**Kick-off: benchtop dual-head solder paste dispenser**

Contract electronics assemblers need to put solder paste on short runs of circuit boards without paying for a stencil each time. They buy through dealers, compare prices closely and do their own repairs. We plan 300 machines a year at a works cost of 2,400 euros.

We are a machining and sheet-metal shop. There are 15,000 euros for tooling, and one fitter builds each machine without hand-fitting any guideway.

**Work**
- Travel of 400 x 300 x 100 mm, at 500 mm/s across and 300 mm/s vertically, repeating within 0.1 mm either way.
- Two heads shoot together onto boards 125 mm apart, up to five shots a second. Either head alone must reach all of a 250 x 250 mm panel.
- Paste grains measure up to 45 µm.
- 10 kg of work, and 5 kg of heads with full cartridges.

**What it must fit**
- Customers' board carriers bolt to M4 threads on a 25 mm grid and hold the board's face 20 mm up.
- 250 cc cartridges: 46 mm body, G1/8 outlet, 48 x 1.5 mm thread at the mouth.
- Luer lock tips to ISO 80369-7. Tips differ by up to 1.5 mm in length, and the operator must be able to level them.
- One mains socket, 110 to 220 V, and shop air at 0.5 to 0.8 MPa.

**Place and handling**
- A bench space 850 mm wide and 750 mm deep, indoors.
- Two people lift it, so no more than 60 kg.
- All electrics must be reachable without disturbing the alignment of the axes.

**Safety**
- Earthing and stop circuit to IEC 60204-1.
- At a stop or a power failure, paste stops and the heads stay up.

**Design reasoning**

**What the brief comes down to**

1. **Three load cases.** The work moves with its table: 10 kg plus about 2.8 kg. The heads move across with their lift unit, about 10 kg in all. They rise with their slide, about 6.4 kg or 63 N.

2. **The 125 mm between heads uses up travel.** For either head to cover 250 mm, the carriage must travel 250 + 125 = 375 mm. The 400 mm asked for is enough, with 275 mm common to both heads.

**Boards move one way, heads the other two**

3. **Fixed bridge, moving table.** A bridge that travels over a fixed table needs guides on both sides of the base and two drives kept in step. A fixed bridge needs one drive on the centre line, and its joints can be dowelled. The price is depth: a 280 mm table sweeps 584 mm, which the bench allows.

4. **The X motor lies behind the beam.** The columns stand 657 mm apart and are 33.5 mm wide. With the regulator on the left side, the machine is 770 mm wide. A 76 mm motor in line with a screw, beyond the beam's end, would use nearly all the 80 mm left.

5. **An aluminium frame.** Two sides of 12.7 mm plate and five cross bars of 38.1 x 19.05 mm carry everything. In steel these seven pieces would add about 20 kg to a machine estimated at 50 kg, and break the 60 kg limit.

6. **A beam that hardly sags.** It is a 100 mm high box profile. Counting only its top and bottom walls (I = 680,000 mm⁴), 100 N at mid-span bends it 0.013 mm. Its twist under the overhanging heads is still to be worked out.

**One belt drive, used three times**

7. **Belts, not screws.** At 500 mm/s a screw of 10 mm lead turns at 3,000 rpm, where a stepper has little torque left. A 20-tooth pulley of 3 mm pitch moves 60 mm a turn and needs 500 rpm. All three axes share the motor frame, pulley, idler, belt anchor and clamp. That, and steppers without encoders, is how the cost aim shapes the machine.

8. **Force against need, accelerating at 3 m/s².** The pulley's pitch radius is 9.55 mm, so 1.9 N m of holding torque gives 199 N. The running forces are estimates.

| Axis | Needed, before friction | Running |
|---|---|---|
| X | 10 kg x 3 = 30 N | 80 N |
| Y | 12.8 kg x 3 = 38 N | 80 N |
| Z | 6.4 kg x (9.8 + 3) = 82 N | 130 N |

9. **Guides.** Each axis has two 12 mm rails, 58 mm apart, with four blocks. With the heads' weight taken at the cartridges, 187 mm in front of the X blocks, each block sees about 90 N. These blocks are rated in kilonewtons. One rail lies against a shoulder in the bed and the other follows it, so nothing is hand-fitted.

10. **A brake on Z.** A balance spring would suit only one paste level. A power-off brake of 2.5 N m holds 262 N at the belt, against 63 N.

11. **Ends of travel.** Urethane buffers stand 2 mm beyond each end. The loaded table at full speed brings ½ x 12.8 x 0.5² = 1.6 J.

**Paste that stops when told**

12. **A needle valve at each tip.** Pulsing air onto the cartridge is cheaper, but the air cushion grows as paste is used and the dots drift. A motor-driven auger in each head costs more. Here a 16 mm piston lifts a 3 mm needle by 0.5 mm. At 0.4 MPa it pulls 78 N, against about 27 N of spring.

13. **A soft, replaceable seat.** The 60 degree cone opens 0.5 x sin 30° = 0.25 mm, over five grains wide. Acetal lets a trapped grain sink in instead of flattening it against metal.

14. **The cartridge stands beside its valve.** A remote paste pot would need a long hose full of paste. Each cartridge stands on a brass elbow, 52 mm in front of the needle. A nut locks the elbow.

15. **Levelling.** Each head slides 2 mm up or down on a dovetail. A height screw sets it and a side knob locks it.

**Air, wires and the stop**

16. **Everything fails shut.** Without current, the needle solenoid feeds air above both pistons, the springs help, and the cartridges vent. One solenoid works both heads, which saves a valve and two hoses in the chain.

17. **The stop does not need the processor.** The brake should close in 0.02 s while the motors still hold; the drivers lose power after 0.2 s. These times are still to be tested.

18. **Routes.** X wiring rises in the right column. Z wiring and three 6 mm hoses rise in the left one and pass through a chain of 43.5 mm bend radius.

19. **Two lids over the electrics.** The deck is split into a strip under the table's bed and a lid on each side. The lids come off with the axes in place.

**Making, at 300 a year**

- Columns, beam, Y bed, Z bed and two covers: 6063 profiles from six dies, sawn, milled where rails and joints bear, and drilled. Casting would need costlier patterns and more machining.
- Frame bars: stock sections, sawn, drilled and tapped.
- Carriages, table, clamps and valve bodies: milled 6061.
- Panels: 1.52 mm steel, laser-cut, bent where needed and powder-coated, with bare patches for earthing.
- Needles, seats, outlets, pistons and knobs: turned.
- Bought: guides, motors, belts, drivers, supply, pneumatics, pendant, cartridges and tips.

**Assembly and service**

1. Dowel and bolt the frame; fit the front panel, rear panel, tray and feet.
2. Build X and Y on the bench, complete with belt and carriage.
3. Fit the deck strip, Y unit and table.
4. Fit the right column, the beam, the left column, then the beam's cover.
5. Fit the side panels, the Z unit, hood and chain.
6. Slide the head mounts onto the crossbar; add valves, elbows, tips and cartridges.
7. Wire from above, fit the lids, test earth and stop, level the tips.

For service, a pin through the outlet pushes out a worn seat.

**Check against the brief**

- Travel 400 x 300 x 100 mm: met, with 2 mm to the buffers at each end.
- 500 and 300 mm/s: to be tested; the force margins rest on estimated running forces.
- Repeat within 0.1 mm: to be tested. Without encoders, a lost step goes unnoticed until the next homing.
- Heads 125 mm apart, either reaching a 250 x 250 mm panel: met. The smallest margin is 8 mm, at the right head's left limit. For work with one head, the other's cartridge must be without air. A hose pulled off and plugged under pressure can whip or spit out its plug, so a hand valve on each cartridge's cap shuts off the air and vents the cartridge, with the hose left on. The idle head still opens over the same panel: its tip must come off, and dripping is to be tested.
- Five shots a second: to be tested. Step, drop, shot and lift must fit in 0.2 s; their times are not yet added up.
- 45 µm grains: the 0.25 mm gap passes them; packing at the seat over a long run is to be tested.
- 10 kg of work: met for strength, as 126 N at the middle of one deck bar gives 9 MPa against a yield of 240 MPa. With the work centred on the table, one deck bar under 126 N sags up to 0.41 mm if its ends are taken as free, and this changes from bar to bar, so heights are taught at each place with the work on.
- 5 kg of heads: met for the guides and the brake; the drive's force at speed is to be tested. The tips move an estimated 0.05 mm between full and empty cartridges, to be tested.
- Carriers: met. With the heads at mid-setting, the tip works from 4.2 to 104 mm above the table, so a thin board laid directly on the table is out of reach.
- Cartridges and tips: fit met by the G1/8 elbow, the 48 x 1.5 mm cap and the Luer lock. The cartridge has no upper brace; its elbow should hold 16 N m against 5.3 N m at peak X force, to be tested. Its plastic neck carries most of that moment, and its strength must be worked out.
- Levelling 1.5 mm: met, 2 mm each way.
- Air: met. Such regulators take 0.95 MPa, and the pistons work at 0.4 MPa, below the lowest supply. Mains: met at 220 V. At 110 V the full-load current doubles from 3.5 to 7 A, which would blow a 5 A fuse. The inlet therefore has a 10 A fuse, and the mains cables have cores of 1 mm², which carry 10 A; running at 110 V is to be tested.
- 850 x 750 mm: met, 770 x 650 mm over the regulators and the table's sweep.
- 60 kg: estimated at 50 kg, to be weighed.
- Access to electrics: met through the lids, the axis covers and the motor hoods. The Y driver and most of the motion board lie under the deck strip and are reached from the side.
- IEC 60204-1: to be tested.
- Paste stops and heads stay up: the brake has four times the force needed; the timing is to be tested.
- Works cost and tooling: not costed; parts, fitter's hours and dies must be priced against 2,400 and 15,000 euros before release. The shared drive, steppers without encoders, profiles and the single needle solenoid serve them.

The main trade-off is that the heads cannot shoot separately.

design.py (build123d, millimetres) builds the pieces and their assembly, and ends with product, the parts list, where each made piece names the folder of its shop programs. Its other words: bodies: what moves as one, the first standing still; joins: how the copies of a body hold; joints: a tree, each at 0 in the pose drawn; stops: copies that meet at the end of a range; couples: gears, screws, belts and cables; springs: their two ends; cables: drawn only; order: each copy with the way it comes from, and how far; show: about six seconds of the product at work; beside: lies by the product; carries: the load of its use; yearly: how many are made in a year; spec: the ratings, loads, sizes and flows of such a product; drives: what moves each axis; tools: tool points with their payload. Part 1 of 4:

FILE: design.py
"""Benchtop dual-head solder paste dispensing robot, 400 x 300 x 100 mm of travel."""

import math
from collections import defaultdict, namedtuple
from contextlib import contextmanager

from build123d import *


# ---------------------------------------------------------------- stock and standards
SHEET, PLATE, SHIM, BEND_R = 1.52, 3.04, 0.91, 1.6
PITCH = {2: 0.4, 3: 0.5, 4: 0.7, 5: 0.8, 6: 1, 8: 1.25, 10: 1.5}
CLEAR = {3: 3.4, 4: 4.5, 5: 5.5, 6: 6.6, 10: 11}
HEAD_ROOM = {3: 6, 4: 7.5, 5: 9.5, 6: 11}
CLINCH = {3: (4.2, 6.3, 1.5), 4: (5.4, 7.9, 2)}  # shank, body, height
SINK = 6.7  # ISO 10642 M3
G18, G18_PITCH, G14, G14_PITCH = 9.73, 0.907, 13.16, 1.337  # ISO 228 G1/8 and G1/4
DOWEL, DOWEL_L, FRAME_DOWEL, FRAME_DOWEL_L = 4, 12, 5, 16  # ISO 2338
TIGHT, SLIP, SLOT_PLAY, LEAD_IN = -0.01, 0.02, 2, 0.5  # holes for a dowel, the slot for the second of a pair, and the chamfer of a close fit
UP, DOWN, RIGHT, LEFT, BACK, FRONT = (0, 0, 1), (0, 0, -1), (1, 0, 0), (-1, 0, 0), (0, 1, 0), (0, -1, 0)
BOTH = (-1, 1)
ON, UNDER = (Align.CENTER, Align.CENTER, Align.MIN), (Align.CENTER, Align.CENTER, Align.MAX)

# ---------------------------------------------------------------- base: y = 0 is the deck's front edge
BASE_W, DECK_D, DECK_Z, SEAM = 657, 520, 155, 0.3  # the width is the frame's, inside the side panels
FRAME_T, FRAME_H, FRAME_Y = 12.7, 120.65, 2
BAR_W, BAR_H, BAR_SCREWS = 38.1, 19.05, 20
DECK_BAR_Y, DECK_SCREW_X, FLANGE_NUT_Y, BED_DOWEL = (44, 240, 410), (160, 285), 12, (60, 12)
FOOT_X, FOOT_Y, FOOT_D = 280, (58, 462), 56
FRAME_TOP = DECK_Z - PLATE
FRAME_Z = FRAME_TOP - FRAME_H
TRAY_Z = FRAME_Z - SHEET
INNER = BASE_W / 2
SPAN = INNER - FRAME_T
REAR_Y = DECK_D - SHEET
SLOPE, NOSE_Y, NOSE_R, UNDERCUT, APRON_Y, APRON_R = 45, -41, 8, 25, -23, 3
TOP_FLANGE, BOTTOM_FLANGE, REAR_FLANGE = 22, 20, 24
NOSE_Z = FRAME_TOP + NOSE_Y * math.tan(math.radians(SLOPE))
CREASE_Z = NOSE_Z - (APRON_Y - NOSE_Y) / math.tan(math.radians(UNDERCUT))
BUTTON_X, BUTTON_D, STOP_X, STOP_D, BUTTON_DOWN = (140, 190, 290), 19, 240, 16, 25
SOCKET_X, ROCKER_X, APRON_Z, DSUB_SCREWS, ROCKER_CUT = -74, 250, 53, 25, (28, 22)
DSUB_CUT = (21.8, 11.4, 3.4)  # rear-mounted DE-9, IEC 60807-3: 20.5 over its round corners
SIDE_SCREWS, CORNER_SCREWS = ([(y, z) for y in ys for z in (118, 65)] for ys in ((30, 190, 360), (492,)))
TRAY_SCREW_Y, LIP_SCREW_Y, REAR_SCREW_Z, REAR_NUT_X, REAR_NUT_Y = (100, 260, 410), 11, (50, 135), 110, 506
GAUGE_Y, GAUGE_Z, GAUGE_EARS, GAUGE_PORTS = 300, 83, 28, 76
FAN_X, FAN_SCREWS, INLET_X, INLET_CUT, FILTER_X, FILTER_SCREWS, FILTER_OUT, REAR_Z = 170, 50, 270, (27.5, 31.5), -150, 24, 38, 95

# ---------------------------------------------------------------- on the tray
SUPPLY_AT, SUPPLY_SIZE, SUPPLY_SCREWS = (235, 260), (115, 215, 30), (50, 150)
DRIVER_AT, DRIVER_SCREWS = {"Z": (-70, 325), "Y": (20, 325), "X": (110, 325)}, 112
BOARD_AT, BOARD_SIZE, BOARD_SCREWS, STANDOFF = (-10, 170), (140, 100, 1.6), (130, 90), 10
RELAY_AT, RELAY_SCREWS, STRIP_AT, STRIP_SCREWS = (125, 115), 44, (125, 200), 60
SOLENOID_AT, SOLENOID_SCREWS, EARTH_AT = ((-190, 385), (-190, 215)), ((-9.5, -15), (9.5, 15)), (290, 415)
SOLENOID_PORT, SOLENOID_LIFT = 8, 3
FRONT_EARTH, REAR_EARTH, LID_EARTH = (295, 0), (235, REAR_NUT_Y), (110, 475)
EARTH_BAR_X, EARTH_BAR_SIZE, EARTH_BAR_SCREWS, EARTH_PITCH = 215, (92, 12, 4), 82, 10
EARTHED = ("left lid", "right lid", "rear panel", "supply", "front panel", "tray", "inlet")  # one terminal each
CLIP_Y, CLIP_Z, CLIP_SPAN, CLIP_T, MAINS_D = (115, 205, 295, 380), 66, 16, 3, 6.3
LIVE_Y = FOOT_Y[0] - 18  # the inlet's cable crosses to the rocker ahead of the foot's stud
BOARD_PLUGS = {"Z step": (-48, 42), "Z home": (-32, 42), "Y home": (-16, 42), "Y step": (0, 42), "X home": (16, 42), "X step": (32, 42),
               "valves": (-62, 16), "paste": (-62, 2), "brake": (-62, -12), "pendant": (-44, -42), "button 1": (-8, -42), "button 2": (6, -42),
               "button 3": (20, -42), "stop": (35, -42), "relay": (51, -42), "supply": (62, 20), "fan": (62, 2)}

# ---------------------------------------------------------------- bridge
COLUMN_W, COLUMN_D, COLUMN_Y, COLUMN_R, BRIDGE_TOP = 33.5, 90, 420, 6, 492
COLUMN_WALL, COLUMN_SEAT, COLUMN_BOLTS, COLUMN_BOLT_Z = 4, 6, 56, (62, 120)
COLUMN_DOWEL_Z, BEAM_DOWEL_V, BEAM_DOWEL_W = (44, 127), 32, 5
CAP_SCREW_X, CAP_SCREWS = 25.5, 78
WAY_W, WAY_H, WAY_R, WAY_Z = 42, 50, 8, 91  # cable ways
BEAM_H, BEAM_BOX, BEAM_WALL, BEAM_BOSS, BEAM_PORT_V, BEAM_PORT_W = 100, 37, 4, 14, 41, (6, -30)
BEAM_Z = BRIDGE_TOP - BEAM_H / 2
X_COVER_L, X_COVER_TOP, X_COVER_FLAT, X_COVER_SCREWS, COVER_WALL = 710, 43, 72, (700, 30), 2.5
CHAIN_W, CHAIN_H, CHAIN_Y, CHAIN_R, CHAIN_PITCH, CHAIN_LOOP_X, CHAIN_START, CHAIN_WALL = 40, 18, 423, 43.5, 20, 167, -285, 3
CHAIN_SCREWS, CHAIN_SCREW_X, CHAIN_WAY = 20, -272, (-298, 24, 32)

# ---------------------------------------------------------------- the three belt axes
# Each has its own frame: u (x) runs from the motor to the idler, v (y) across, w (z) up from the motor's face.
FLOOR_W, SEAT_W, SHOULDER_W, WALL_W, COVER_W = 5, 10, 12, 22, 33
TROUGH, WALL_V, RAIL_V = 15, 43.5, 29
RAIL_W, RAIL_H, RAIL_PITCH = 12, 8, 25  # MGN12 rail
BLOCK_L, BLOCK_W, BLOCK_H, BLOCK_SCREWS, BLOCK_U = 34.7, 27, 13, (15, 20), 27.5  # MGN12C block
MOTOR, MOTOR_SCREWS, SPIGOT, SHAFT = 56.4, 47.14, 38.1, 8  # NEMA 23
TEETH, BELT_PITCH, BELT_W, BELT_T, BELT_AT, PULLEY_D, WHEEL_L = 20, 3, 15, 1.2, 7, 18.34, 18  # HTD 3M
IDLER_TEETH, IDLER_D = 24, 22.16  # HTD 3M
IDLER_FLANGE, IDLER_SEAT, IDLER_BORE = 25, 4, 13
BEARING_ID, BEARING_OD, BEARING_W = 5, 16, 5  # 625
PIN_SHANK, PIN_COLLAR, PIN_GROOVE, PIN_GROOVE_W, PIN_NOSE = 6, 8, 4, 0.8, 2.3  # DIN 6799 groove
BRIDGE_L, BRIDGE_W, BRIDGE_UNDER, BRIDGE_OVER, BRIDGE_SLOT_V, JACK_GAP = 20, 69.6, 24.2, 30.5, 20, 7
CARRIAGE_L, CARRIAGE_T, HOME_U = 90, 8, 90
OVERRUN = 2  # from each end of the working travel to its buffer
KEY_WAY_W, KEY_WAY_H = 13.5, 4  # lets a key reach the belt clamp under a fitted carriage
ANCHOR_L, ANCHOR_BACK, ANCHOR_NECK, ANCHOR_TOP, ANCHOR_SCREWS, CLAMP_T, CLAMP_SCREWS, CLAMP_SCREW_W, HEEL_W = 40, -7, 16, 30.5, 31, 3, 8, 25.5, 23
GROOVE_D, GROOVE_DEEP, GROOVES = 2, 1.2, 12
WINDOW, WINDOW_V, WINDOW_R = (21.5, 27.5), 3.75, 3
BUFFER_W, BUFFER_H, BUFFER_NOSE, POST_D, POST_H = 14, 10, 18, 8, 8  # 14 of urethane before the post takes 1.6 J in 3.6
SWITCH_SIZE, FORK_L, FORK_GAP, FORK_DEEP, SWITCH_FOOT, SWITCH_SCREWS = (22.2, 13.6, 15.5), 7, 5, 9, 3, 7  # EE-SX674 pattern
LIGHT_U, SWITCH_SCREW_U, SWITCH_WIRE_U = 20.5, 32.5, 42
FLAG_SCREW_U, FLAG_V, FLAG_W, FLAG_DROP = (-27, -38), 4.7, 6.4, 5.6
FLAG_TIP = LIGHT_U - HOME_U - OVERRUN
SPIGOT_SEAT = SPIGOT + 0.1
BLOCK_TOP = SEAT_W + BLOCK_H
CARRIAGE_TOP = BLOCK_TOP + CARRIAGE_T
WHEEL_AT = BELT_AT + (BELT_W - WHEEL_L) / 2
BEARING_AT = WHEEL_AT + IDLER_SEAT
IDLER_V = (PULLEY_D - IDLER_D) / 2  # keeps the clamped strand parallel to the rails

HEAD_X, TABLE_Y, SLIDE_Z = -7, 185, 497
X_MOTOR_X, Y_MOTOR_Y, Z_MOTOR_Z = 277, 482, 618
X_LUG, X_LUG_TOP, X_LUG_SCREWS, X_DOWEL_OFF = (52, 65), 45, 79.5, 10
Y_FRONT, Y_LENGTH, Y_BED_W, Y_BED_CORE, Y_FLANGE, Y_HOLD_V = 5, 510, 136, 104, 6, 62.5
Y_COVER_W, Y_COVER_TOP, Y_COVER_FLAT, Y_COVER_EDGE, Y_COVER_RIM = 120, 35.5, 96, 31.5, 9
Y_END_LOW, Y_END_HIGH = (44, 8), (55.5, 27)
SADDLE_WEB, SADDLE_WING, SADDLE_V = (43.5, 49.5), (13.5, 21.5), 65
CHEEK_L, CHEEK_T, CHEEK_H, CHEEK_V, CHEEK_TOP, CHEEK_SCREW_U = 180, 12.7, 25.4, 62, 37, (-30, 0, 30)
TABLE_W, TABLE_D, TABLE_T, TABLE_GRID, TABLE_ROWS, TABLE_SCREWS, TABLE_DOWELS = 285, 280, 9.5, 25, 11, 125, 75
Z_TOP, Z_LENGTH, Z_W, Z_END_T, Z_END_SCREW, Z_COVER_W, Z_COVER_SCREWS = 656, 318, 96, 8, (39.5, 6), 80, 33
Z_LUG, Z_LUG_TOP, Z_LUG_SCREWS, Z_LUG_U = (42.5, 55), 37.5, (70, 97), -19
Z_PLATE_T, Z_PLATE_TOP, Z_PLATE_STEP, Z_PLATE_END, Z_PLATE_NECK, Z_PLATE_ROWS, Z_PLATE_PITCH = 14, -65, 45, 135, 78, (47, 87, 127), 66
Z_HOOD_U, Z_HOOD_D, Z_HOOD_LAP, Z_HOOD_SCREW_U, Z_WALL_SCREW_U = (-36, 104), 93, 10, (-8, 80), 14
Z_VENT, Z_VENT_SLANT, Z_VENT_U, Z_VENT_W = (24, 3), 20, (13, 33, 53), -35
BRAKE_D, BRAKE_L, BACK_VENT_U = 54, 30, 82
X_HOOD_U, X_HOOD_V, X_HOOD_D, X_HOOD_EAR, X_HOOD_SCREW_U, X_HOOD_SCREW_V = (-47, 35), 32, 80, 49, (-24, 20), 43
MOTOR_WINDOW, MOTOR_WINDOW_U, MOTOR_WINDOW_R = (74, 60), 7, 5
BRACKET_OUT, BRACKET_DOWN, BRACKET_HOLE, BRACKET_SCREW = 18, 30, 11.5, 22
HOSE_EXIT = (46, -12)  # in the Z hood's back

BeltAxis = namedtuple("BeltAxis", "name frame start end rail_from rail_l travel pose")
WEB_Y = COLUMN_Y - COLUMN_D / 2 + COVER_W
X = BeltAxis("X", Plane((X_MOTOR_X, WEB_Y, BEAM_Z), LEFT, FRONT).location, X_MOTOR_X - BASE_W / 2, X_MOTOR_X + BASE_W / 2, 22, 520, 400, X_MOTOR_X - HEAD_X)
Y = BeltAxis("Y", Plane((0, Y_MOTOR_Y, DECK_Z), FRONT, UP).location, Y_MOTOR_Y - Y_FRONT - Y_LENGTH + PLATE, Y_MOTOR_Y - Y_FRONT - PLATE, 22, 420, 300, Y_MOTOR_Y - TABLE_Y)
Z = BeltAxis("Z", Plane((HEAD_X, WEB_Y - X_LUG_TOP, Z_MOTOR_Z), DOWN, FRONT).location, Z_MOTOR_Z - Z_TOP + Z_END_T, Z_MOTOR_Z - Z_TOP + Z_LENGTH - Z_END_T, 20, 220, 100, Z_MOTOR_Z - SLIDE_Z)
CHAIN_END = HEAD_X + Z_W / 2 + SHEET
CHAIN_Z = BRIDGE_TOP + CHAIN_H / 2

# ---------------------------------------------------------------- heads: z = 0 is the fluid block's underside, on the needle's axis
CROSSBAR_L, CROSSBAR_H, CROSSBAR_T, CROSSBAR_OFF, CROSSBAR_PITCH = 300, 15.875, 15.875, 7, 80
KEEPER_Y, KEEPER_W, KEEPER_DEEP = -10, 5, 1  # groove for the clamps' set screws
HOOK_T, HOOK_H, CROSSBAR_BEVEL = 4, 2.5, 1  # rebate for the clamps' rear lips
NOZZLE_X, NOZZLE_Y, VALVE_Z, CLAMP_WIDTHS = (-50, 75), 250, 323, (30, 42)
VALVE, FLUID_H, CYLINDER_H, LID_H, VALVE_R, TIES = 28, 40, 50, 12, 1.5, 20
MOUNT_SCREWS, MOUNT_Z, INLET_Z, PORT_Z = 15, 28, 17, (20, 41)
BORE, BORE_FLOOR, PISTON_Z, PISTON_H, NEEDLE_D, NEEDLE_THREAD, LIFT = 16, 15, 65, 10, 3, 5, 0.5
BUSH_D, BUSH_L, GLAND_D, GLAND_H, CHAMBER_D, CHAMBER_H, SPIGOT_H, RING_GROOVE = 8, 8, 5.5, 1.9, 6, 30, 3, 2
LID_SEAL, LID_SINK, STEM_D = (20.5, 1.2), 6.5, 6
RELIEF_D, RELIEF_L = 17, 12  # lets the piston seal pass the upper port
BORE_LEAD = 0.4  # the cones that lead the piston seal and the stem seal into their bores
BUSH_PLAY = 0.2  # end room over the seal bush, so that the cylinder seats on the fluid block
LIP_GLAND_D, LIP_GLAND_H, LIP_SEAL_H = 5.9, 2.4, 2.2
STUD_L, STUD_NECK, STUD_SEAL, ELBOW_NUT = 10, 11, (14, 3.5), (17, 5.5)  # adjustable G1/4 stud end
SEAL_LEAD, SEAL_LEAD_ANGLE = 0.6, 30  # the cone that leads the stud's O-ring into the port
OUTLET_D, OUTLET_L, OUTLET_SPIGOT = 16, 16, 7
NUT_M, NUT_PITCH, NUT_THREAD, UNDERCUT_D, UNDERCUT_W = 10, 0.75, 6, 8.8, 1.6
LUER_D, LUER_L, LUER_TAPER, LUER_END, LUER_PROUD = 3.95, 9, 0.06, -33.5, 2.1  # ISO 80369-7 male Luer cone
LOCK_MINOR, LOCK_MAJOR, LOCK_LEAD, LOCK_ROOT, LOCK_FLANK = 7, 8, 5, 1.55, 25  # ISO 80369-7 Luer lock thread, two starts
HUB_TOP, HUB_L, HUB_D, HUB_CONE, HUB_LUGS, CANNULA_L = -28, 12, 6.4, 7.5, (7.8, 3, 0.75), 6.35  # ISO 80369-7 female hub
SEAT_Z, SEAT_D, SEAT_H, SEAT_BORE, SEAT_MOUTH, SEAT_ANGLE, THROAT_D = -5, 6, 5, 1.2, 2.8, 60, 2
TIP_NUT_D, TIP_NUT_GRIP, TIP_NUT_GRIP_L = 12, 14.5, 6.5
HEAD_SLIDE_W, HEAD_SLIDE_T, HEAD_SLIDE_Z, HEAD_CLAMP_Z, LEDGE_Y, LEDGE_Z = 30, 18, (7, 54), (11, 69), 15, 58
TEE_W, TEE_T, TEE_NECK, TEE_LIP, TEE_TOP, TEE_PLAY = 16, 5, 10, 3, 50, 0.1  # its lips slope at 45 degrees
HEIGHT_SET, HEIGHT_M, HEIGHT_Y, HEIGHT_L, HEIGHT_THREAD, HEIGHT_HEAD = 2, 4, 19.5, 25, 13, (10, 12)
HEIGHT_GROOVE, HEIGHT_GROOVE_W, HEIGHT_CLIP, HEIGHT_CLIP_T = 3.2, 0.7, 7, 0.6  # DIN 6799 groove, before plating, and its clip
STOP_Z, STOP_SLOT_W, STOP_SLOT_DEEP = 19, 3.5, 3
KNOB_D, KNOB_L, KNOB_SHANK, KNOB_Z = 12, 12, 24, 32
KNOB_M, KNOB_THREAD, DOG_D, DOG_L = 6, 11, 4, 1.5
CARTRIDGE_OUT, CARTRIDGE_D, CARTRIDGE_Z, CARTRIDGE_L, CAP_THREAD = 52, 46, 57, 245, 48
CAP_D, CAP_H, CAP_ROOF, CAP_BAND, CAP_SEAL = 56, 31, 6.4, 5, 1.6
CROSSBAR_BACK = WEB_Y - X_LUG_TOP - Z_LUG_TOP - Z_PLATE_T
CROSSBAR_Z = SLIDE_Z - Z_PLATE_ROWS[-1]
LID_SPIGOT = RELIEF_D - 0.1
TEE_Y = VALVE / 2 + HEAD_SLIDE_T
CONE_RISE = 1 / math.tan(math.radians(SEAT_ANGLE / 2))
NEEDLE_TIP = SEAT_Z + SEAT_H - SEAT_MOUTH / 2 * CONE_RISE
TIP_END = HUB_TOP - HUB_L - CANNULA_L

# ---------------------------------------------------------------- pendant
PENDANT_AT, PENDANT_T, SCREEN, SCREEN_Z = (-376, -41), 28, (80, 60), 168
PENDANT_SIDE = [(22, 0, 60), (41, 6, 10), (44, 94, 30), (63, 124, 28), (65, 215, 8)]  # half width, height, corner radius
PENDANT_H, HANDLE_TOP = 225, 246
KEYS = [(x, 120, w, 12) for x, w in ((-24, 15), (0, 22), (24, 15))] + [(x, z, 14, h) for x in (-24, -8, 8, 24) for z, h in ((105, 12.5), (90.5, 12.5), (76, 12.5), (63, 9.5), (51.5, 9.5), (40, 9.5), (28.5, 9.5))]


# ================================================================ features
Holes = namedtuple("Holes", "name at along d depth blind tap pitch thread ream head sink", defaults=(False, 0, 0, 0, 0, None, 0))


def drilled(name, at, along, d, depth, blind=False):
    return Holes(name, at, along, d, depth, blind)


def tapped(name, at, along, m, depth, blind=True, pitch=None):
    pitch = pitch or PITCH[m]
    return Holes(name, at, along, round(m - pitch, 1), depth + 2.5 * pitch * blind, blind, m, pitch, depth)


def reamed(name, at, along, d, depth, blind=False):
    return Holes(name, at, along, round(d - 0.2, 1), depth + 0.5 * blind, blind, thread=depth, ream=d)


def lead_in(holes, far=False):
    """Chamfers at the mouths of close holes, or at their far ends."""
    d = holes.ream or (holes.head[0] if holes.head else holes.d)
    at = [tuple(Vector(p) + Vector(holes.along) * (holes.depth * far)) for p in holes.at]
    return Holes(f"lead-in, {holes.name}", at, tuple(-c if far else c for c in holes.along), d, 0, sink=d + 2 * LEAD_IN)


def dowel_holes(name, at, along, d, depth, blind=False, far=False):
    holes = reamed(name, at, along, d, depth, blind)
    return holes, lead_in(holes, far)


def counterbored(name, at, along, m, depth, sunk):
    return Holes(name, at, along, CLEAR[m], depth, head=(HEAD_ROOM[m], sunk))


def mouths(holes, down=0):
    """A place in each hole, z pointing out of it."""
    return [Plane(Vector(p) + Vector(holes.along) * down, z_dir=-Vector(holes.along)).location for p in holes.at]


def bore(sets):
    """Cuts sets of holes from the part that is being built."""
    for h in sets.values():
        r, wide = h.d / 2, (h.tap or h.ream or h.d) / 2
        side = [(wide, 0)]
        if h.head:
            side = [(h.head[0] / 2, 0), (h.head[0] / 2, -h.head[1]), (wide, -h.head[1])]
        if h.sink:
            side = [(h.sink / 2, 0), (wide, wide - h.sink / 2)]
        if h.blind and wide > r:
            side += [(wide, -h.thread), (r, -h.thread)]
        side += [(r, -h.depth), (0, -h.depth - r / math.tan(math.radians(59)))] if h.blind else [(wide, -h.depth), (0, -h.depth)]
        cutter = turned([(0, 0), *side] if h.depth else [(0, 0), *side[:2], (0, side[1][1])])
        with Locations(*mouths(h)):
            add(cutter, mode=Mode.SUBTRACT)


def named(*sets):
    return {h.name: h for h in sets}


def corners(dx, dy, z, x=0, y=0):
    return [(x + i * dx / 2, y + j * dy / 2, z) for i in BOTH for j in BOTH]


def outline(points):
    """A sketch through corners (x, y) or (x, y, radius)."""
    if sum(a[0] * b[1] - b[0] * a[1] for a, b in zip(points, [*points[1:], points[0]])) < 0:
        points = points[::-1]
    with BuildSketch() as s:
        Polygon(*[p[:2] for p in points], align=None)
        for x, y, r in (p for p in points if len(p) == 3):
            fillet(s.vertices().sort_by_distance((x, y, 0))[0], r)
    return s.sketch


def symmetric(half):
    return [*half, *[(-p[0], *p[1:]) for p in half[::-1] if p[0]]]


def turned(points):
    """A solid of revolution about z through (radius, z)."""
    with BuildPart() as p:
        revolve(Plane.XZ * outline(points), Axis.Z)
    return p.part


def folded(points, t=SHEET):
    """The section of a bent sheet that lies left of the line through (x, y) or (x, y, inner radius)."""
    line = [Vector(p[0], p[1]) for p in points]
    normals = [Vector(a.Y - b.Y, b.X - a.X).normalized() for a, b in zip(line, line[1:])]
    near, far = [], []
    for given, p, a, b in zip(points, line, [normals[0], *normals], [*normals, normals[-1]]):
        q, turn = p + (a + b) * (t / (1 + a.dot(b))), a.cross(b).Z
        r = given[2] if len(given) == 3 else BEND_R
        near.append((p.X, p.Y, r + t * (turn > 0)) if abs(turn) > 1e-6 else (p.X, p.Y))
        far.append((q.X, q.Y, r + t * (turn < 0)) if abs(turn) > 1e-6 else (q.X, q.Y))
    return outline(near + far[::-1])


def along_x(section, x0, x1, mode=Mode.ADD):
    extrude(Plane.YZ.offset(x0) * section, amount=x1 - x0, dir=RIGHT, mode=mode)


def along_y(section, y0, y1, mode=Mode.ADD):
    extrude(Plane.XZ.offset(-y0) * section, amount=y1 - y0, dir=BACK, mode=mode)


def along_z(section, z0, z1, mode=Mode.ADD):
    extrude(Plane.XY.offset(z0) * section, amount=z1 - z0, dir=UP, mode=mode)


def oblong(x0, x1, y0, y1, r=0):
    return outline([(x, y, r) if r else (x, y) for x, y in ((x0, y0), (x1, y0), (x1, y1), (x0, y1))])


def centred(x, y, w, h, r=0):
    return oblong(x - w / 2, x + w / 2, y - h / 2, y + h / 2, r)


def disc(d):
    with BuildSketch() as s:
        Circle(d / 2)
    return s.sketch


def slot(length, width, turn=0):
    with BuildSketch() as s:
        SlotOverall(length, width, rotation=turn)
    return s.sketch


def dowel_slot(d, turn=0):
    return slot(d + SLOT_PLAY, d + SLIP, turn)


def block(x0, x1, y0, y1, z0, z1, mode=Mode.ADD):
    along_z(oblong(x0, x1, y0, y1), z0, z1, mode)


def rod(at, along, d, length, mode=Mode.ADD):
    with Locations(Plane(at, z_dir=along).location):
        Cylinder(d / 2, length, align=ON, mode=mode)


def hexagon(flats):
    with BuildSketch() as s:
        RegularPolygon(flats / 2, 6, major_radius=False)
    return s.sketch


# ================================================================ base frame and panels
DECK_BARS = [(y, FRAME_TOP - BAR_H / 2) for y in DECK_BAR_Y]
FOOT_BARS = [(y, FRAME_Z + BAR_H / 2) for y in FOOT_Y]
COLUMN_FEET = [(COLUMN_Y + s * COLUMN_BOLTS / 2, z) for s in BOTH for z in COLUMN_BOLT_Z]
GAUGE_SCREWS = [(GAUGE_Y + s * GAUGE_EARS / 2, GAUGE_Z - 28) for s in BOTH]
GAUGE_HOSES = [(GAUGE_Y + s * GAUGE_PORTS / 2, GAUGE_Z) for s in BOTH]


def frame_side_holes(side):
    out, inward = side * FRAME_T / 2, (-side, 0, 0)
    air = [tapped("regulator", [(out, *p) for p in GAUGE_SCREWS], inward, 4, FRAME_T, False), drilled("hoses", [(out, *p) for p in GAUGE_HOSES], inward, 11, FRAME_T)]
    mains = [tapped("cable clips", [(out, y, CLIP_Z) for y in CLIP_Y], inward, 4, FRAME_T, False)]
    return named(counterbored("cross bars", [(out, y + s * BAR_SCREWS / 2, z) for y, z in DECK_BARS + FOOT_BARS for s in BOTH], inward, 6, FRAME_T, 6.5),
                 tapped("column", [(out, *p) for p in COLUMN_FEET], inward, 6, FRAME_T, False),
                 *dowel_holes("bar dowels", [(out, *p) for p in DECK_BARS], inward, FRAME_DOWEL + SLIP, FRAME_T),
                 *dowel_holes("column dowels", [(out, COLUMN_Y, z) for z in COLUMN_DOWEL_Z], inward, FRAME_DOWEL + TIGHT, FRAME_T),
                 tapped("side panel", [(out, *p) for p in SIDE_SCREWS + CORNER_SCREWS], inward, 4, FRAME_T, False),
                 tapped("tray", [(0, y, FRAME_Z) for y in (LIP_SCREW_Y, *TRAY_SCREW_Y)], UP, 4, 10),
                 tapped("rear panel", [(0, REAR_Y, z) for z in REAR_SCREW_Z], FRONT, 4, 10), *(air if side < 0 else mains))


def frame_side(side):
    with BuildPart() as p:
        along_x(oblong(FRAME_Y, REAR_Y, FRAME_Z, FRAME_TOP), -FRAME_T / 2, FRAME_T / 2)
        along_x(centred(COLUMN_Y, WAY_Z, WAY_W, WAY_H, WAY_R), -FRAME_T, FRAME_T, Mode.SUBTRACT)
        bore(frame_side_holes(side))
    return p.part


def make_left_frame_side():
    return frame_side(-1)


def make_right_frame_side():
    return frame_side(1)


ENDS = (("left end", -1), ("right end", 1))
BAR_ENDS = [tapped(name, [(s * SPAN, j * BAR_SCREWS / 2, 0) for j in BOTH], (-s, 0, 0), 6, 16) for name, s in ENDS]
DECK_BAR_HOLES = named(*BAR_ENDS, tapped("Y bed", [(s * Y_HOLD_V, 0, BAR_H / 2) for s in BOTH], DOWN, 5, 13), tapped("deck", [(s * x, 0, BAR_H / 2) for s in BOTH for x in DECK_SCREW_X], DOWN, 3, 8.5),
                       *[h for name, s in ENDS for h in dowel_holes(f"dowel, {name}", [(s * SPAN, 0, 0)], (-s, 0, 0), FRAME_DOWEL + TIGHT, 8, True)],
                       *dowel_holes("bed dowel", [(*BED_DOWEL, BAR_H / 2)], DOWN, FRAME_DOWEL + TIGHT, 8, True))
FOOT_BAR_HOLES = named(*BAR_ENDS, tapped("feet", [(s * FOOT_X, 0, -BAR_H / 2) for s in BOTH], UP, 10, BAR_H, False),
                       tapped("earth bar", [(EARTH_BAR_X + s * EARTH_BAR_SCREWS / 2, 0, BAR_H / 2) for s in BOTH], DOWN, 4, 10))


def cross_bar(holes):
    with BuildPart() as p:
        Box(2 * SPAN, BAR_W, BAR_H)
        bore(holes)
    return p.part


def make_deck_bar():
    return cross_bar(DECK_BAR_HOLES)


def make_foot_bar():
    return cross_bar(FOOT_BAR_HOLES)


def buffer_u(axis):
    reach = ANCHOR_L / 2 + BUFFER_NOSE
    return HOME_U - reach, HOME_U + axis.travel + 2 * OVERRUN + reach


BED_DOWEL_Y = [y + BED_DOWEL[1] for y in DECK_BAR_Y[::2]]
DECK_HOLES = named(drilled("buffer screws' tips", [(0, Y_MOTOR_Y - u, PLATE) for u in buffer_u(Y)], DOWN, CLEAR[6], PLATE),
                   drilled("Y bed", [(s * Y_HOLD_V, y, PLATE) for s in BOTH for y in DECK_BAR_Y], DOWN, CLEAR[5], PLATE),
                   drilled("dowels", [(BED_DOWEL[0], y, PLATE) for y in BED_DOWEL_Y], DOWN, CLEAR[5], PLATE))


def make_deck():
    """The strip of the deck that lies under the Y bed"""
    with BuildPart() as p:
        along_z(oblong(-Y_BED_W / 2, Y_BED_W / 2, 0, DECK_D, 1), 0, PLATE)
        along_z(centred(0, Y_MOTOR_Y - MOTOR_WINDOW_U, *MOTOR_WINDOW[::-1], MOTOR_WINDOW_R), 0, PLATE, Mode.SUBTRACT)
        bore(DECK_HOLES)
    return p.part


def deck_lid_holes(side):
    return named(Holes("screws", [(side * x, y, PLATE) for x in DECK_SCREW_X for y in (FLANGE_NUT_Y, *DECK_BAR_Y)], DOWN, CLEAR[3], PLATE, sink=SINK),
                 drilled("earth", [(side * LID_EARTH[0], LID_EARTH[1], PLATE)], DOWN, 4, PLATE))


def deck_lid(side):
    with BuildPart() as p:
        along_z(oblong(side * (Y_BED_W / 2 + SEAM), side * (INNER - SEAM), 0, DECK_D, 1), 0, PLATE)
        bore(deck_lid_holes(side))
    return p.part


def make_left_deck_lid():
    return deck_lid(-1)


def make_right_deck_lid():
    return deck_lid(1)


FRONT_LINE = [(0, FRAME_TOP), (NOSE_Y, NOSE_Z, NOSE_R), (APRON_Y, CREASE_Z), (APRON_Y, TRAY_Z, APRON_R)]
DESK = Pos(0, 0, FRAME_TOP) * Rot(SLOPE, 0, 0) * Pos(0, -BUTTON_DOWN, 0)
APRON = Pos(0, APRON_Y, APRON_Z) * Rot(90, 0, 0)
REAR = Pos(0, DECK_D, REAR_Z) * Rot(-90, 0, 0)
FRAME_X = INNER - FRAME_T / 2
FRONT_HOLES = named(drilled("nuts", [(s * x, FLANGE_NUT_Y, FRAME_TOP) for s in BOTH for x in DECK_SCREW_X], DOWN, CLINCH[3][0], SHEET),
                    drilled("frame", [(s * FRAME_X, LIP_SCREW_Y, TRAY_Z) for s in BOTH], UP, 5, SHEET), drilled("earth", [(*FRONT_EARTH, TRAY_Z)], UP, 4, SHEET))


def d_shell(w, h, r):
    """The D of a size E D-subminiature, IEC 60807-3."""
    return outline(symmetric([(w / 2 - h * math.tan(math.radians(10)), -h / 2, r), (w / 2, h / 2, r)]))


def make_front_panel():
    with BuildPart() as p:
        along_x(folded([(TOP_FLANGE, FRAME_TOP), *FRONT_LINE, (BOTTOM_FLANGE, TRAY_Z)]), -INNER + 0.2, INNER - 0.2)
        for s in BOTH:  # the top flange passes between the frame's sides
            along_z(centred(s * INNER, TOP_FLANGE / 2, 2 * FRAME_T + 2, TOP_FLANGE + 1), FRAME_TOP - 2, FRAME_TOP, Mode.SUBTRACT)
            extrude(DESK * centred(s * INNER, BUTTON_DOWN, 2 * FRAME_T + 2, 5), amount=3, both=True, mode=Mode.SUBTRACT)
        with Locations(*[DESK * Pos(x, 0) for x in BUTTON_X]):
            Cylinder(BUTTON_D / 2 + 0.15, 4 * SHEET, mode=Mode.SUBTRACT)
        with Locations(DESK * Pos(STOP_X, 0)):
            Cylinder(STOP_D / 2 + 0.15, 4 * SHEET, mode=Mode.SUBTRACT)
        with Locations(*[APRON * Pos(SOCKET_X + s * DSUB_SCREWS / 2, 0) for s in BOTH]):
            Cylinder(1.6, 4 * SHEET, mode=Mode.SUBTRACT)
        for cut in (Pos(SOCKET_X, 0) * d_shell(*DSUB_CUT), centred(ROCKER_X, 0, *ROCKER_CUT, 0.5)):
            extrude(APRON * cut, amount=2 * SHEET, both=True, mode=Mode.SUBTRACT)
        bore(FRONT_HOLES)
    return p.part


def side_panel_holes(side):
    out, inward = side * SHEET / 2, (-side, 0, 0)
    air = [drilled("regulator", [(out, *p) for p in GAUGE_SCREWS], inward, CLEAR[4], SHEET), drilled("hoses", [(out, *p) for p in GAUGE_HOSES], inward, 13, SHEET)]
    return named(drilled("frame", [(out, *p) for p in SIDE_SCREWS], inward, CLEAR[4], SHEET), *air * (side < 0))


def side_panel(side):
    """It ends at the column, which bears on the bare frame."""
    end = COLUMN_Y - COLUMN_D / 2 - SEAM
    with BuildPart() as p:
        along_x(outline([(end, DECK_Z, 1), (0, DECK_Z, 2), (0, FRAME_TOP), (NOSE_Y, NOSE_Z, NOSE_R + SHEET), (APRON_Y, CREASE_Z, BEND_R), (APRON_Y, TRAY_Z, APRON_R + SHEET), (end, TRAY_Z, 1)]), -SHEET / 2, SHEET / 2)
        bore(side_panel_holes(side))
    return p.part


def make_left_side_panel():
    return side_panel(-1)


def make_right_side_panel():
    return side_panel(1)


CORNER_HOLES = named(drilled("frame", [(SHEET / 2, *p) for p in CORNER_SCREWS], LEFT, CLEAR[4], SHEET))


def make_corner_panel():
    with BuildPart() as p:
        along_x(oblong(COLUMN_Y + COLUMN_D / 2 + SEAM, DECK_D, TRAY_Z, DECK_Z, 1), -SHEET / 2, SHEET / 2)
        bore(CORNER_HOLES)
    return p.part


REAR_HOLES = named(drilled("frame", [(s * FRAME_X, DECK_D, z) for s in BOTH for z in REAR_SCREW_Z], FRONT, CLEAR[4], SHEET),
                   drilled("fan", [(x, DECK_D, z) for x, z, _ in corners(FAN_SCREWS, FAN_SCREWS, 0, FAN_X, REAR_Z)], FRONT, CLEAR[4], SHEET),
                   drilled("filter", [(FILTER_X + s * FILTER_SCREWS / 2, REAR_Y, REAR_Z) for s in BOTH], BACK, CLEAR[4], SHEET),
                   drilled("grommet", [(FILTER_X + FILTER_OUT, DECK_D, REAR_Z)], FRONT, 10, SHEET),
                   drilled("nuts", [(s * REAR_NUT_X, REAR_NUT_Y, FRAME_Z + SHEET) for s in BOTH], DOWN, CLINCH[4][0], SHEET),
                   drilled("earth", [(*REAR_EARTH, FRAME_Z)], UP, 4, SHEET))


def make_rear_panel():
    with BuildPart() as p:
        along_x(folded([(DECK_D - REAR_FLANGE, FRAME_Z), (DECK_D, FRAME_Z), (DECK_D, FRAME_TOP - 0.2)]), -SPAN + 1, SPAN - 1)
        block(-INNER + 0.2, INNER - 0.2, REAR_Y, DECK_D, FRAME_Z + 4.5, FRAME_TOP - 0.2)
        with BuildSketch(Plane(REAR * Pos(FAN_X, 0))):
            for y in range(-24, 25, 8):
                with Locations((0, y)):
                    SlotOverall(2 * round(math.sqrt(28 ** 2 - y ** 2)), 5)
        extrude(amount=-SHEET, mode=Mode.SUBTRACT)
        along_y(centred(INLET_X, REAR_Z, *INLET_CUT, 0.5), REAR_Y, DECK_D, Mode.SUBTRACT)
        bore(REAR_HOLES)
    return p.part


def pair(at, apart, z):
    return [(at[0], at[1] + s * apart / 2, z) for s in BOTH]


TRAY_HOLES = named(drilled("frame", [(s * FRAME_X, y, 0) for s in BOTH for y in TRAY_SCREW_Y] + [(s * REAR_NUT_X, REAR_NUT_Y, 0) for s in BOTH], UP, CLEAR[4], SHEET),
                   drilled("feet", [(s * FOOT_X, y, 0) for s in BOTH for y in FOOT_Y], UP, CLEAR[10], SHEET),
                   drilled("supply", corners(*SUPPLY_SCREWS, 0, *SUPPLY_AT), UP, CLEAR[4], SHEET),
                   drilled("units", [p for at in DRIVER_AT.values() for p in pair(at, DRIVER_SCREWS, 0)] + pair(RELAY_AT, RELAY_SCREWS, 0) + pair(STRIP_AT, STRIP_SCREWS, 0), UP, CLINCH[3][0], SHEET),
                   drilled("solenoids", [(x + i, y + j, 0) for x, y in SOLENOID_AT for i, j in SOLENOID_SCREWS], UP, CLINCH[3][0], SHEET),
                   drilled("standoffs", corners(*BOARD_SCREWS, 0, *BOARD_AT), UP, CLINCH[3][0], SHEET),
                   drilled("earth", [(*EARTH_AT, 0)], UP, 4, SHEET))


def make_tray():
    with BuildPart() as p:
        along_z(oblong(-INNER + 0.2, INNER - 0.2, BOTTOM_FLANGE + 0.5, DECK_D, 2), 0, SHEET)
        with BuildSketch():
            with Locations((-200, 110)), GridLocations(10, 0, 14, 1):
                SlotOverall(40, 4, rotation=90)
        extrude(amount=SHEET, mode=Mode.SUBTRACT)
        bore(TRAY_HOLES)
    return p.part


BOARD_HOLES = named(drilled("standoffs", corners(*BOARD_SCREWS, BOARD_SIZE[2]), DOWN, 3.2, BOARD_SIZE[2]))


def make_motion_board():
    with BuildPart() as p:
        Box(*BOARD_SIZE, align=ON)
        bore(BOARD_HOLES)
    return p.part


# ================================================================ columns: x = 0 is the inner face
COLUMN_TOP = BRIDGE_TOP - SHEET
COLUMN_JOINTS = [(y - COLUMN_Y, z) for y, z in COLUMN_FEET], [(WEB_Y - w - COLUMN_Y, BEAM_Z + s * BEAM_PORT_V) for w in BEAM_PORT_W for s in BOTH]
BEAM_DOWEL_Y = WEB_Y - BEAM_DOWEL_W - COLUMN_Y
COLUMN_SLOTS = [Pos(*at) * dowel_slot(FRAME_DOWEL, 90) for at in [(0, COLUMN_DOWEL_Z[0]), *[(s * BEAM_DOWEL_Y, BEAM_Z + BEAM_DOWEL_V) for s in BOTH]]]
COLUMN_HOLES = named(drilled("key ways", [(COLUMN_W, *p) for joint in COLUMN_JOINTS for p in joint], LEFT, HEAD_ROOM[6], COLUMN_WALL),
                     drilled("base", [(0, *p) for p in COLUMN_JOINTS[0]], RIGHT, CLEAR[6], COLUMN_SEAT),
                     drilled("beam", [(0, *p) for p in COLUMN_JOINTS[1]], RIGHT, CLEAR[6], COLUMN_SEAT),
                     *dowel_holes("dowels", [(0, 0, COLUMN_DOWEL_Z[1]), *[(0, s * BEAM_DOWEL_Y, BEAM_Z - BEAM_DOWEL_V) for s in BOTH]], RIGHT, FRAME_DOWEL + SLIP, COLUMN_SEAT),
                     *[tapped(name, [((X_COVER_SCREWS[0] - BASE_W) / 2, s * COLUMN_D / 2, BEAM_Z + j * X_COVER_SCREWS[1] / 2) for j in BOTH], (0, -s, 0), 3, 7) for name, s in (("cover, right hand", -1), ("cover, left hand", 1))],
                     *[tapped(name, [(CAP_SCREW_X, s * CAP_SCREWS / 2, z) for s in BOTH], way, 3, 8) for name, z, way in (("top cap", COLUMN_TOP, DOWN), ("bottom cap", FRAME_Z, UP))])
COLUMN_OUTLINE = [(0, -COLUMN_D / 2, 1), (COLUMN_W, -COLUMN_D / 2, COLUMN_R), (COLUMN_W, COLUMN_D / 2, COLUMN_R), (0, COLUMN_D / 2, 1)]
COLUMN_CAP_HOLES = named(drilled("column", [(x, y, SHEET) for x, y, _ in COLUMN_HOLES["top cap"].at], DOWN, CLEAR[3], SHEET))


def column_section():
    end, boss = COLUMN_D / 2 - COLUMN_WALL, COLUMN_D / 2 - 10.5
    half = [(COLUMN_SEAT, end, 1), (COLUMN_W / 2, end, 1), (COLUMN_W / 2, boss, 1), (COLUMN_W - COLUMN_WALL, boss, 0.5)]
    return outline(COLUMN_OUTLINE) - outline(half + [(x, -y, r) for x, y, r in half[::-1]])


def make_column():
    with BuildPart() as p:
        along_z(column_section(), FRAME_Z, COLUMN_TOP)
        for z in (WAY_Z, BEAM_Z):
            along_x(centred(0, z, WAY_W, WAY_H, WAY_R), 0, COLUMN_SEAT, Mode.SUBTRACT)
        for cut in COLUMN_SLOTS:
            along_x(cut, 0, COLUMN_SEAT, Mode.SUBTRACT)
        bore(COLUMN_HOLES)
    return p.part


def make_column_cap():
    with BuildPart() as p:
        along_z(outline(COLUMN_OUTLINE), 0, SHEET)
        bore(COLUMN_CAP_HOLES)
    return p.part


# ================================================================ axis beds
def rail_holes(length):
    count = length // RAIL_PITCH + 1
    return [(length - (count - 1) * RAIL_PITCH) / 2 + k * RAIL_PITCH for k in range(count)]


def idler_u(axis):
    return axis.rail_from + axis.rail_l + JACK_GAP + BRIDGE_L / 2


def bed_face():
    """Shoulders, rail seats and belt trough, from +v to -v. The rail at +v lies against its shoulder."""
    datum, free = RAIL_V + RAIL_W / 2, -RAIL_V - RAIL_W / 2 - 0.5
    return [(datum, SHOULDER_W), (datum, SEAT_W), (TROUGH, SEAT_W), (TROUGH, FLOOR_W, 1), (-TROUGH, FLOOR_W, 1), (-TROUGH, SEAT_W), (free, SEAT_W), (free, SHOULDER_W)]


def bed_holes(axis):
    return [tapped("rails", [(axis.rail_from + u, s * RAIL_V, SEAT_W) for s in BOTH for u in rail_holes(axis.rail_l)[::2 * s]], DOWN, 3, SEAT_W, False),
            tapped("motor", corners(MOTOR_SCREWS, MOTOR_SCREWS, SEAT_W), DOWN, 4, SEAT_W, False),
            tapped("idler bridge", [(idler_u(axis), s * BRIDGE_SLOT_V, SEAT_W) for s in BOTH], DOWN, 4, SEAT_W, False),
            tapped("buffers", [(u, 0, FLOOR_W) for u in buffer_u(axis)], DOWN, 5, FLOOR_W, False),
            tapped("home switch", [(SWITCH_SCREW_U, s * SWITCH_SCREWS / 2, FLOOR_W) for s in BOTH], DOWN, 3, FLOOR_W, False),
            drilled("switch wire", [(SWITCH_WIRE_U, 0, FLOOR_W)], DOWN, CLEAR[4], FLOOR_W)]


def motor_seat():
    seat = drilled("spigot", [(0, 0, 0)], UP, SPIGOT_SEAT, SEAT_W)
    bore(named(seat, lead_in(seat)))


BEAM_ENDS = (("right column", X.start, RIGHT), ("left column", X.end, LEFT))
BEAM_HOLES = named(*bed_holes(X),
                   *[tapped(name, [(u, s * BEAM_PORT_V, w) for s in BOTH for w in BEAM_PORT_W], way, 6, 15.5) for name, u, way in BEAM_ENDS],
                   *[h for name, u, way in BEAM_ENDS for h in dowel_holes(f"dowels, {name}", [(u, s * BEAM_DOWEL_V, BEAM_DOWEL_W) for s in BOTH], way, FRAME_DOWEL + TIGHT, 10, True)],
                   tapped("hood", [(u, s * X_HOOD_SCREW_V, -BEAM_BOX) for u in X_HOOD_SCREW_U for s in BOTH], UP, 3, 8),
                   tapped("chain", [(X_MOTOR_X - CHAIN_SCREW_X + s * 5, -BEAM_H / 2, WEB_Y - CHAIN_Y) for s in BOTH], BACK, 3, BEAM_WALL, False))


def beam_section(face=None):
    top, room = BEAM_H / 2, BEAM_H / 2 - BEAM_WALL
    side = [(top, -BEAM_BOX, 2), (top, WALL_W, 1), (WALL_V, WALL_W, 1), (WALL_V, SHOULDER_W, 0.5)]
    hollow = [(top - BEAM_BOSS - 1, BEAM_WALL - BEAM_BOX, 1), (top - BEAM_BOSS - 1, BEAM_BOSS - BEAM_BOX, 3), (room, BEAM_BOSS - BEAM_BOX, 1), (room, 0, 1)]
    return outline(side + (face or bed_face()) + symmetric(side)[4:]) - outline(symmetric(hollow))


def make_beam():
    with BuildPart() as p:
        along_x(beam_section(), X.start, X.end)
        motor_seat()
        along_z(centred(-MOTOR_WINDOW_U, 0, *MOTOR_WINDOW, MOTOR_WINDOW_R), -BEAM_BOX, BEAM_WALL - BEAM_BOX, Mode.SUBTRACT)
        along_y(centred(X_MOTOR_X - CHAIN_WAY[0], WEB_Y - CHAIN_Y, *CHAIN_WAY[1:], MOTOR_WINDOW_R), -BEAM_H / 2, -BEAM_H / 2 + BEAM_BOSS + 2, Mode.SUBTRACT)
        bore(BEAM_HOLES)
    return p.part


Y_BED_SLOT = Pos(Y_MOTOR_Y - BED_DOWEL_Y[0], BED_DOWEL[0]) * dowel_slot(FRAME_DOWEL)
Y_BED_HOLES = named(*bed_holes(Y), drilled("deck bars", [(Y_MOTOR_Y - y, s * Y_HOLD_V, Y_FLANGE) for y in DECK_BAR_Y for s in BOTH], DOWN, CLEAR[5], Y_FLANGE),
                    *dowel_holes("dowel", [(Y_MOTOR_Y - BED_DOWEL_Y[1], BED_DOWEL[0], Y_FLANGE)], DOWN, FRAME_DOWEL + SLIP, Y_FLANGE, far=True),
                    *[tapped(name, [(u, s * Y_END_LOW[0], Y_END_LOW[1]) for s in BOTH], way, 4, 9) for name, u, way in (("rear plate", Y.start, RIGHT), ("front plate", Y.end, LEFT))])


def y_bed_section(face=None):
    side = [(Y_BED_W / 2, 0, 0.5), (Y_BED_W / 2, Y_FLANGE, 1), (Y_BED_CORE / 2, Y_FLANGE, 1), (Y_BED_CORE / 2, SHOULDER_W, 1)]
    return outline(side + (face or bed_face()) + symmetric(side)[4:])


def make_y_bed():
    with BuildPart() as p:
        along_x(y_bed_section(), Y.start, Y.end)
        motor_seat()
        along_z(Y_BED_SLOT, 0, Y_FLANGE, Mode.SUBTRACT)
        bore(Y_BED_HOLES)
    return p.part


X_LUG_V = sum(X_LUG) / 2
Z_BED_HOLES = named(*bed_holes(Z), counterbored("X carriage", corners(2 * X_LUG_V, X_LUG_SCREWS, SHOULDER_W, Z_MOTOR_Z - BEAM_Z), DOWN, 4, SHOULDER_W, 4.2),
                    *dowel_holes("dowels", [(Z_MOTOR_Z - BEAM_Z + s * X_LUG_V, X_DOWEL_OFF, FLOOR_W) for s in BOTH], DOWN, DOWEL + SLIP, FLOOR_W, far=True),
                    tapped("wall screw", [(Z_WALL_SCREW_U, -(WALL_V + Z_W / 2) / 2, WALL_W)], DOWN, 2, 5),
                    *[tapped(name, [(u, s * Z_END_SCREW[0], Z_END_SCREW[1]) for s in BOTH], way, 4, 10) for name, u, way in (("top plate", Z.start, RIGHT), ("bottom plate", Z.end, LEFT))],
                    *[tapped(name, [(u, s * Z_W / 2, Z_HOOD_LAP / 2) for u in Z_HOOD_SCREW_U], (0, -s, 0), 3, 7.5) for name, s in (("hood, left", -1), ("hood, right", 1))])


def z_bed_section(face=None):
    side = [(Z_W / 2, 0, 0.5), (Z_W / 2, WALL_W, 2), (WALL_V, WALL_W, 1), (WALL_V, SHOULDER_W, 0.5)]
    return outline(side + (face or bed_face()) + symmetric(side)[4:])


def make_z_bed():
    with BuildPart() as p:
        along_x(z_bed_section(), Z.start, Z.end)
        motor_seat()
        bore(Z_BED_HOLES)
    return p.part


# ================================================================ covers, end plates and hoods
X_COVER_HOLES = named(drilled("columns", corners(*X_COVER_SCREWS, X_COVER_TOP), DOWN, CLEAR[3], X_COVER_TOP - COVER_W))

def x_cover_section():
    edge, flat, under, rib = BEAM_H / 2, X_COVER_FLAT / 2, X_COVER_TOP - COVER_WALL, X_COVER_SCREWS[1] / 2
    return outline(symmetric([(flat, X_COVER_TOP, 4), (edge, COVER_W + 5, 2), (edge, COVER_W, 0.5), (edge - COVER_WALL, COVER_W, 0.5), (edge - COVER_WALL, COVER_W + 3.2, 0.5), (flat - 0.5, under, 2),
                              (rib + 3, under, 1), (rib + 3, COVER_W, 0.5), (rib - 3, COVER_W, 0.5), (rib - 3, under, 1)]))


def make_x_cover():
    with BuildPart() as p:
        along_x(x_cover_section(), -X_COVER_L / 2, X_COVER_L / 2)
        bore(X_COVER_HOLES)
    return p.part


Y_COVER_HOLES = named(*[tapped(name, [(u, s * Y_END_HIGH[0], Y_END_HIGH[1]) for s in BOTH], way, 3, 8) for name, u, way in (("rear plate", Y.start, RIGHT), ("front plate", Y.end, LEFT))])
Y_ROOF = [(Y_COVER_FLAT / 2, Y_COVER_TOP, 6), (Y_COVER_W / 2, Y_COVER_EDGE, 1.5)]


def y_cover_section():
    edge, rim = Y_COVER_W / 2, Y_COVER_W / 2 - Y_COVER_RIM
    return outline(symmetric([*Y_ROOF, (edge, BLOCK_TOP, 1), (rim, BLOCK_TOP, 1), (rim, COVER_W - 1, 0.5), (rim - 3, COVER_W, 2)]))


def make_y_cover():
    with BuildPart() as p:
        along_x(y_cover_section(), Y.start, Y.end)
        bore(Y_COVER_HOLES)
    return p.part


Y_END_HOLES = named(drilled("bed", [(PLATE, s * Y_END_LOW[0], Y_END_LOW[1]) for s in BOTH], LEFT, CLEAR[4], PLATE), drilled("cover", [(PLATE, s * Y_END_HIGH[0], Y_END_HIGH[1]) for s in BOTH], LEFT, CLEAR[3], PLATE))


def make_y_end_plate():
    with BuildPart() as p:
        along_x(outline(symmetric([*Y_ROOF, (Y_COVER_W / 2, 0.5, 1)])), 0, PLATE)
        bore(Y_END_HOLES)
    return p.part


Z_END_HOLES = named(counterbored("bed", [(Z_END_T, s * Z_END_SCREW[0], Z_END_SCREW[1]) for s in BOTH], LEFT, 4, Z_END_T, 4.2),
                    tapped("cover", [(Z_END_T / 2, s * Z_COVER_SCREWS / 2, COVER_W) for s in BOTH], DOWN, 3, 8))


def z_end_outline():
    return outline(symmetric([(Z_W / 2, 0, 0.5), (Z_W / 2, COVER_W, 3)]))


def make_z_end_plate():
    with BuildPart() as p:
        along_x(z_end_outline(), 0, Z_END_T)
        bore(Z_END_HOLES)
    return p.part


Z_COVER_HOLES = named(Holes("end plates", corners(Z_LENGTH - Z_END_T, Z_COVER_SCREWS, PLATE), DOWN, CLEAR[3], PLATE, sink=SINK))


def make_z_cover():
    with BuildPart() as p:
        along_z(centred(0, 0, Z_LENGTH, Z_COVER_W, 1), 0, PLATE)
        bore(Z_COVER_HOLES)
    return p.part


CORNER = BEND_R + SHEET


def hood(u0, u1, half, depth, rim, across):
    """A folded box, open toward +w: the section across it, and a flap at each end that closes the corners."""
    along_x(folded(across), u0 + CORNER, u1 - CORNER)
    along_y(folded([(u0, rim), (u0, -depth), (u1, -depth), (u1, rim)]), -half + CORNER + 1, half - CORNER - 1)
    for u in (u0, u1 - SHEET):
        block(u, u + SHEET, -half, half, -depth + CORNER + 1.5, rim)


X_HOOD_HOLES = named(drilled("beam", [(u, v, w - SHEET) for u, v, w in BEAM_HOLES["hood"].at], UP, 3.8, SHEET))


def make_x_hood():
    with BuildPart() as p:
        hood(*X_HOOD_U, X_HOOD_V, X_HOOD_D, -BEAM_BOX - 0.5, symmetric([(-X_HOOD_EAR, -BEAM_BOX - SHEET), (-X_HOOD_V, -BEAM_BOX - SHEET), (-X_HOOD_V, -X_HOOD_D)]))
        with BuildSketch(Plane.XY.offset(-X_HOOD_D)):
            with Locations((sum(X_HOOD_U) / 2, 0)), GridLocations(10, 0, 5, 1):
                SlotOverall(36, 4, rotation=90)
        extrude(amount=SHEET, mode=Mode.SUBTRACT)
        bore(X_HOOD_HOLES)
    return p.part


CHAIN_U, CHAIN_AT_W = Z_MOTOR_Z - CHAIN_Z - 2 * CHAIN_R, WEB_Y - X_LUG_TOP - CHAIN_Y
Z_HOOD_V = Z_W / 2 + SHEET
Z_HOOD_HOLES = named(*[drilled(name, [(u, s * Z_HOOD_V, Z_HOOD_LAP / 2) for u in Z_HOOD_SCREW_U], (0, -s, 0), 3.8, SHEET) for name, s in (("left", -1), ("right", 1))],
                     drilled("brake", [(0, 0, -Z_HOOD_D)], UP, BRAKE_D + 2, SHEET),
                     drilled("nuts", [(CHAIN_U + CHAIN_H / 2 + BRACKET_SCREW, Z_W / 2, CHAIN_AT_W + s * CHAIN_SCREWS / 2) for s in BOTH], BACK, CLINCH[3][0], SHEET),
                     drilled("grommet", [(*HOSE_EXIT, -Z_HOOD_D)], UP, 25, SHEET))


def make_z_hood():
    with BuildPart() as p:
        hood(*Z_HOOD_U, Z_HOOD_V, Z_HOOD_D, -0.5, symmetric([(-Z_HOOD_V, Z_HOOD_LAP), (-Z_HOOD_V, -Z_HOOD_D)]))
        along_y(centred(CHAIN_U + 2, CHAIN_AT_W, CHAIN_H + 2, CHAIN_W - 2, 3), Z_W / 2, Z_HOOD_V, Mode.SUBTRACT)
        for u in Z_VENT_U:
            along_y(Pos(u, Z_VENT_W) * slot(*Z_VENT, 90 - Z_VENT_SLANT), -Z_HOOD_V, -Z_W / 2, Mode.SUBTRACT)
        with BuildSketch(Plane.XY.offset(-Z_HOOD_D)):
            with Locations((BACK_VENT_U, 0)), GridLocations(10, 0, 3, 1):
                SlotOverall(56, 4, rotation=90)
        extrude(amount=SHEET, mode=Mode.SUBTRACT)
        bore(Z_HOOD_HOLES)
    return p.part


BRACKET_HOLES = named(drilled("hood", [(SHEET, s * CHAIN_SCREWS / 2, -BRACKET_SCREW) for s in BOTH], LEFT, CLEAR[3], SHEET),
                      drilled("nuts", [(BRACKET_HOLE, s * CHAIN_SCREWS / 2, -SHEET) for s in BOTH], UP, CLINCH[3][0], SHEET))


def make_chain_bracket():
    with BuildPart() as p:
        along_y(folded([(BRACKET_OUT, 0), (0, 0), (0, -BRACKET_DOWN)]), -CHAIN_W / 2, CHAIN_W / 2)
        bore(BRACKET_HOLES)
    return p.part


# ================================================================ carriages
BLOCKS = [(i * BLOCK_U, j * RAIL_V) for j in BOTH for i in BOTH]
ANCHOR_V = 1
CARRIAGE_HOLES = [counterbored("blocks", [p for at in BLOCKS for p in corners(*BLOCK_SCREWS, CARRIAGE_TOP, *at)], DOWN, 3, CARRIAGE_T, 3),
                  counterbored("anchor", [(s * ANCHOR_SCREWS / 2, ANCHOR_V, CARRIAGE_TOP) for s in BOTH], DOWN, 4, CARRIAGE_T, 4.2),
                  tapped("flag", [(u, FLAG_V, CARRIAGE_TOP) for u in FLAG_SCREW_U], DOWN, 3, CARRIAGE_T, False)]
X_CARRIAGE_HOLES = named(*CARRIAGE_HOLES, tapped("Z bed", corners(X_LUG_SCREWS, 2 * X_LUG_V, X_LUG_TOP), DOWN, 4, 12),
                         *dowel_holes("dowels", [(-X_DOWEL_OFF, s * X_LUG_V, X_LUG_TOP) for s in BOTH], DOWN, DOWEL + TIGHT, 8, True))
Z_CARRIAGE_HOLES = named(*CARRIAGE_HOLES, tapped("Z plate", corners(*Z_LUG_SCREWS, Z_LUG_TOP, Z_LUG_U), DOWN, 4, 9.5),
                         *dowel_holes("dowels", [(Z_LUG_U, s * Z_LUG_SCREWS[1] / 2, Z_LUG_TOP) for s in BOTH], DOWN, DOWEL + TIGHT, 7, True))
SADDLE_HOLES = named(*CARRIAGE_HOLES, *[tapped(name, [(u, s * SADDLE_V, sum(SADDLE_WING) / 2) for u in CHEEK_SCREW_U], (0, -s, 0), 4, 12) for name, s in (("left cheek", -1), ("right cheek", 1))])
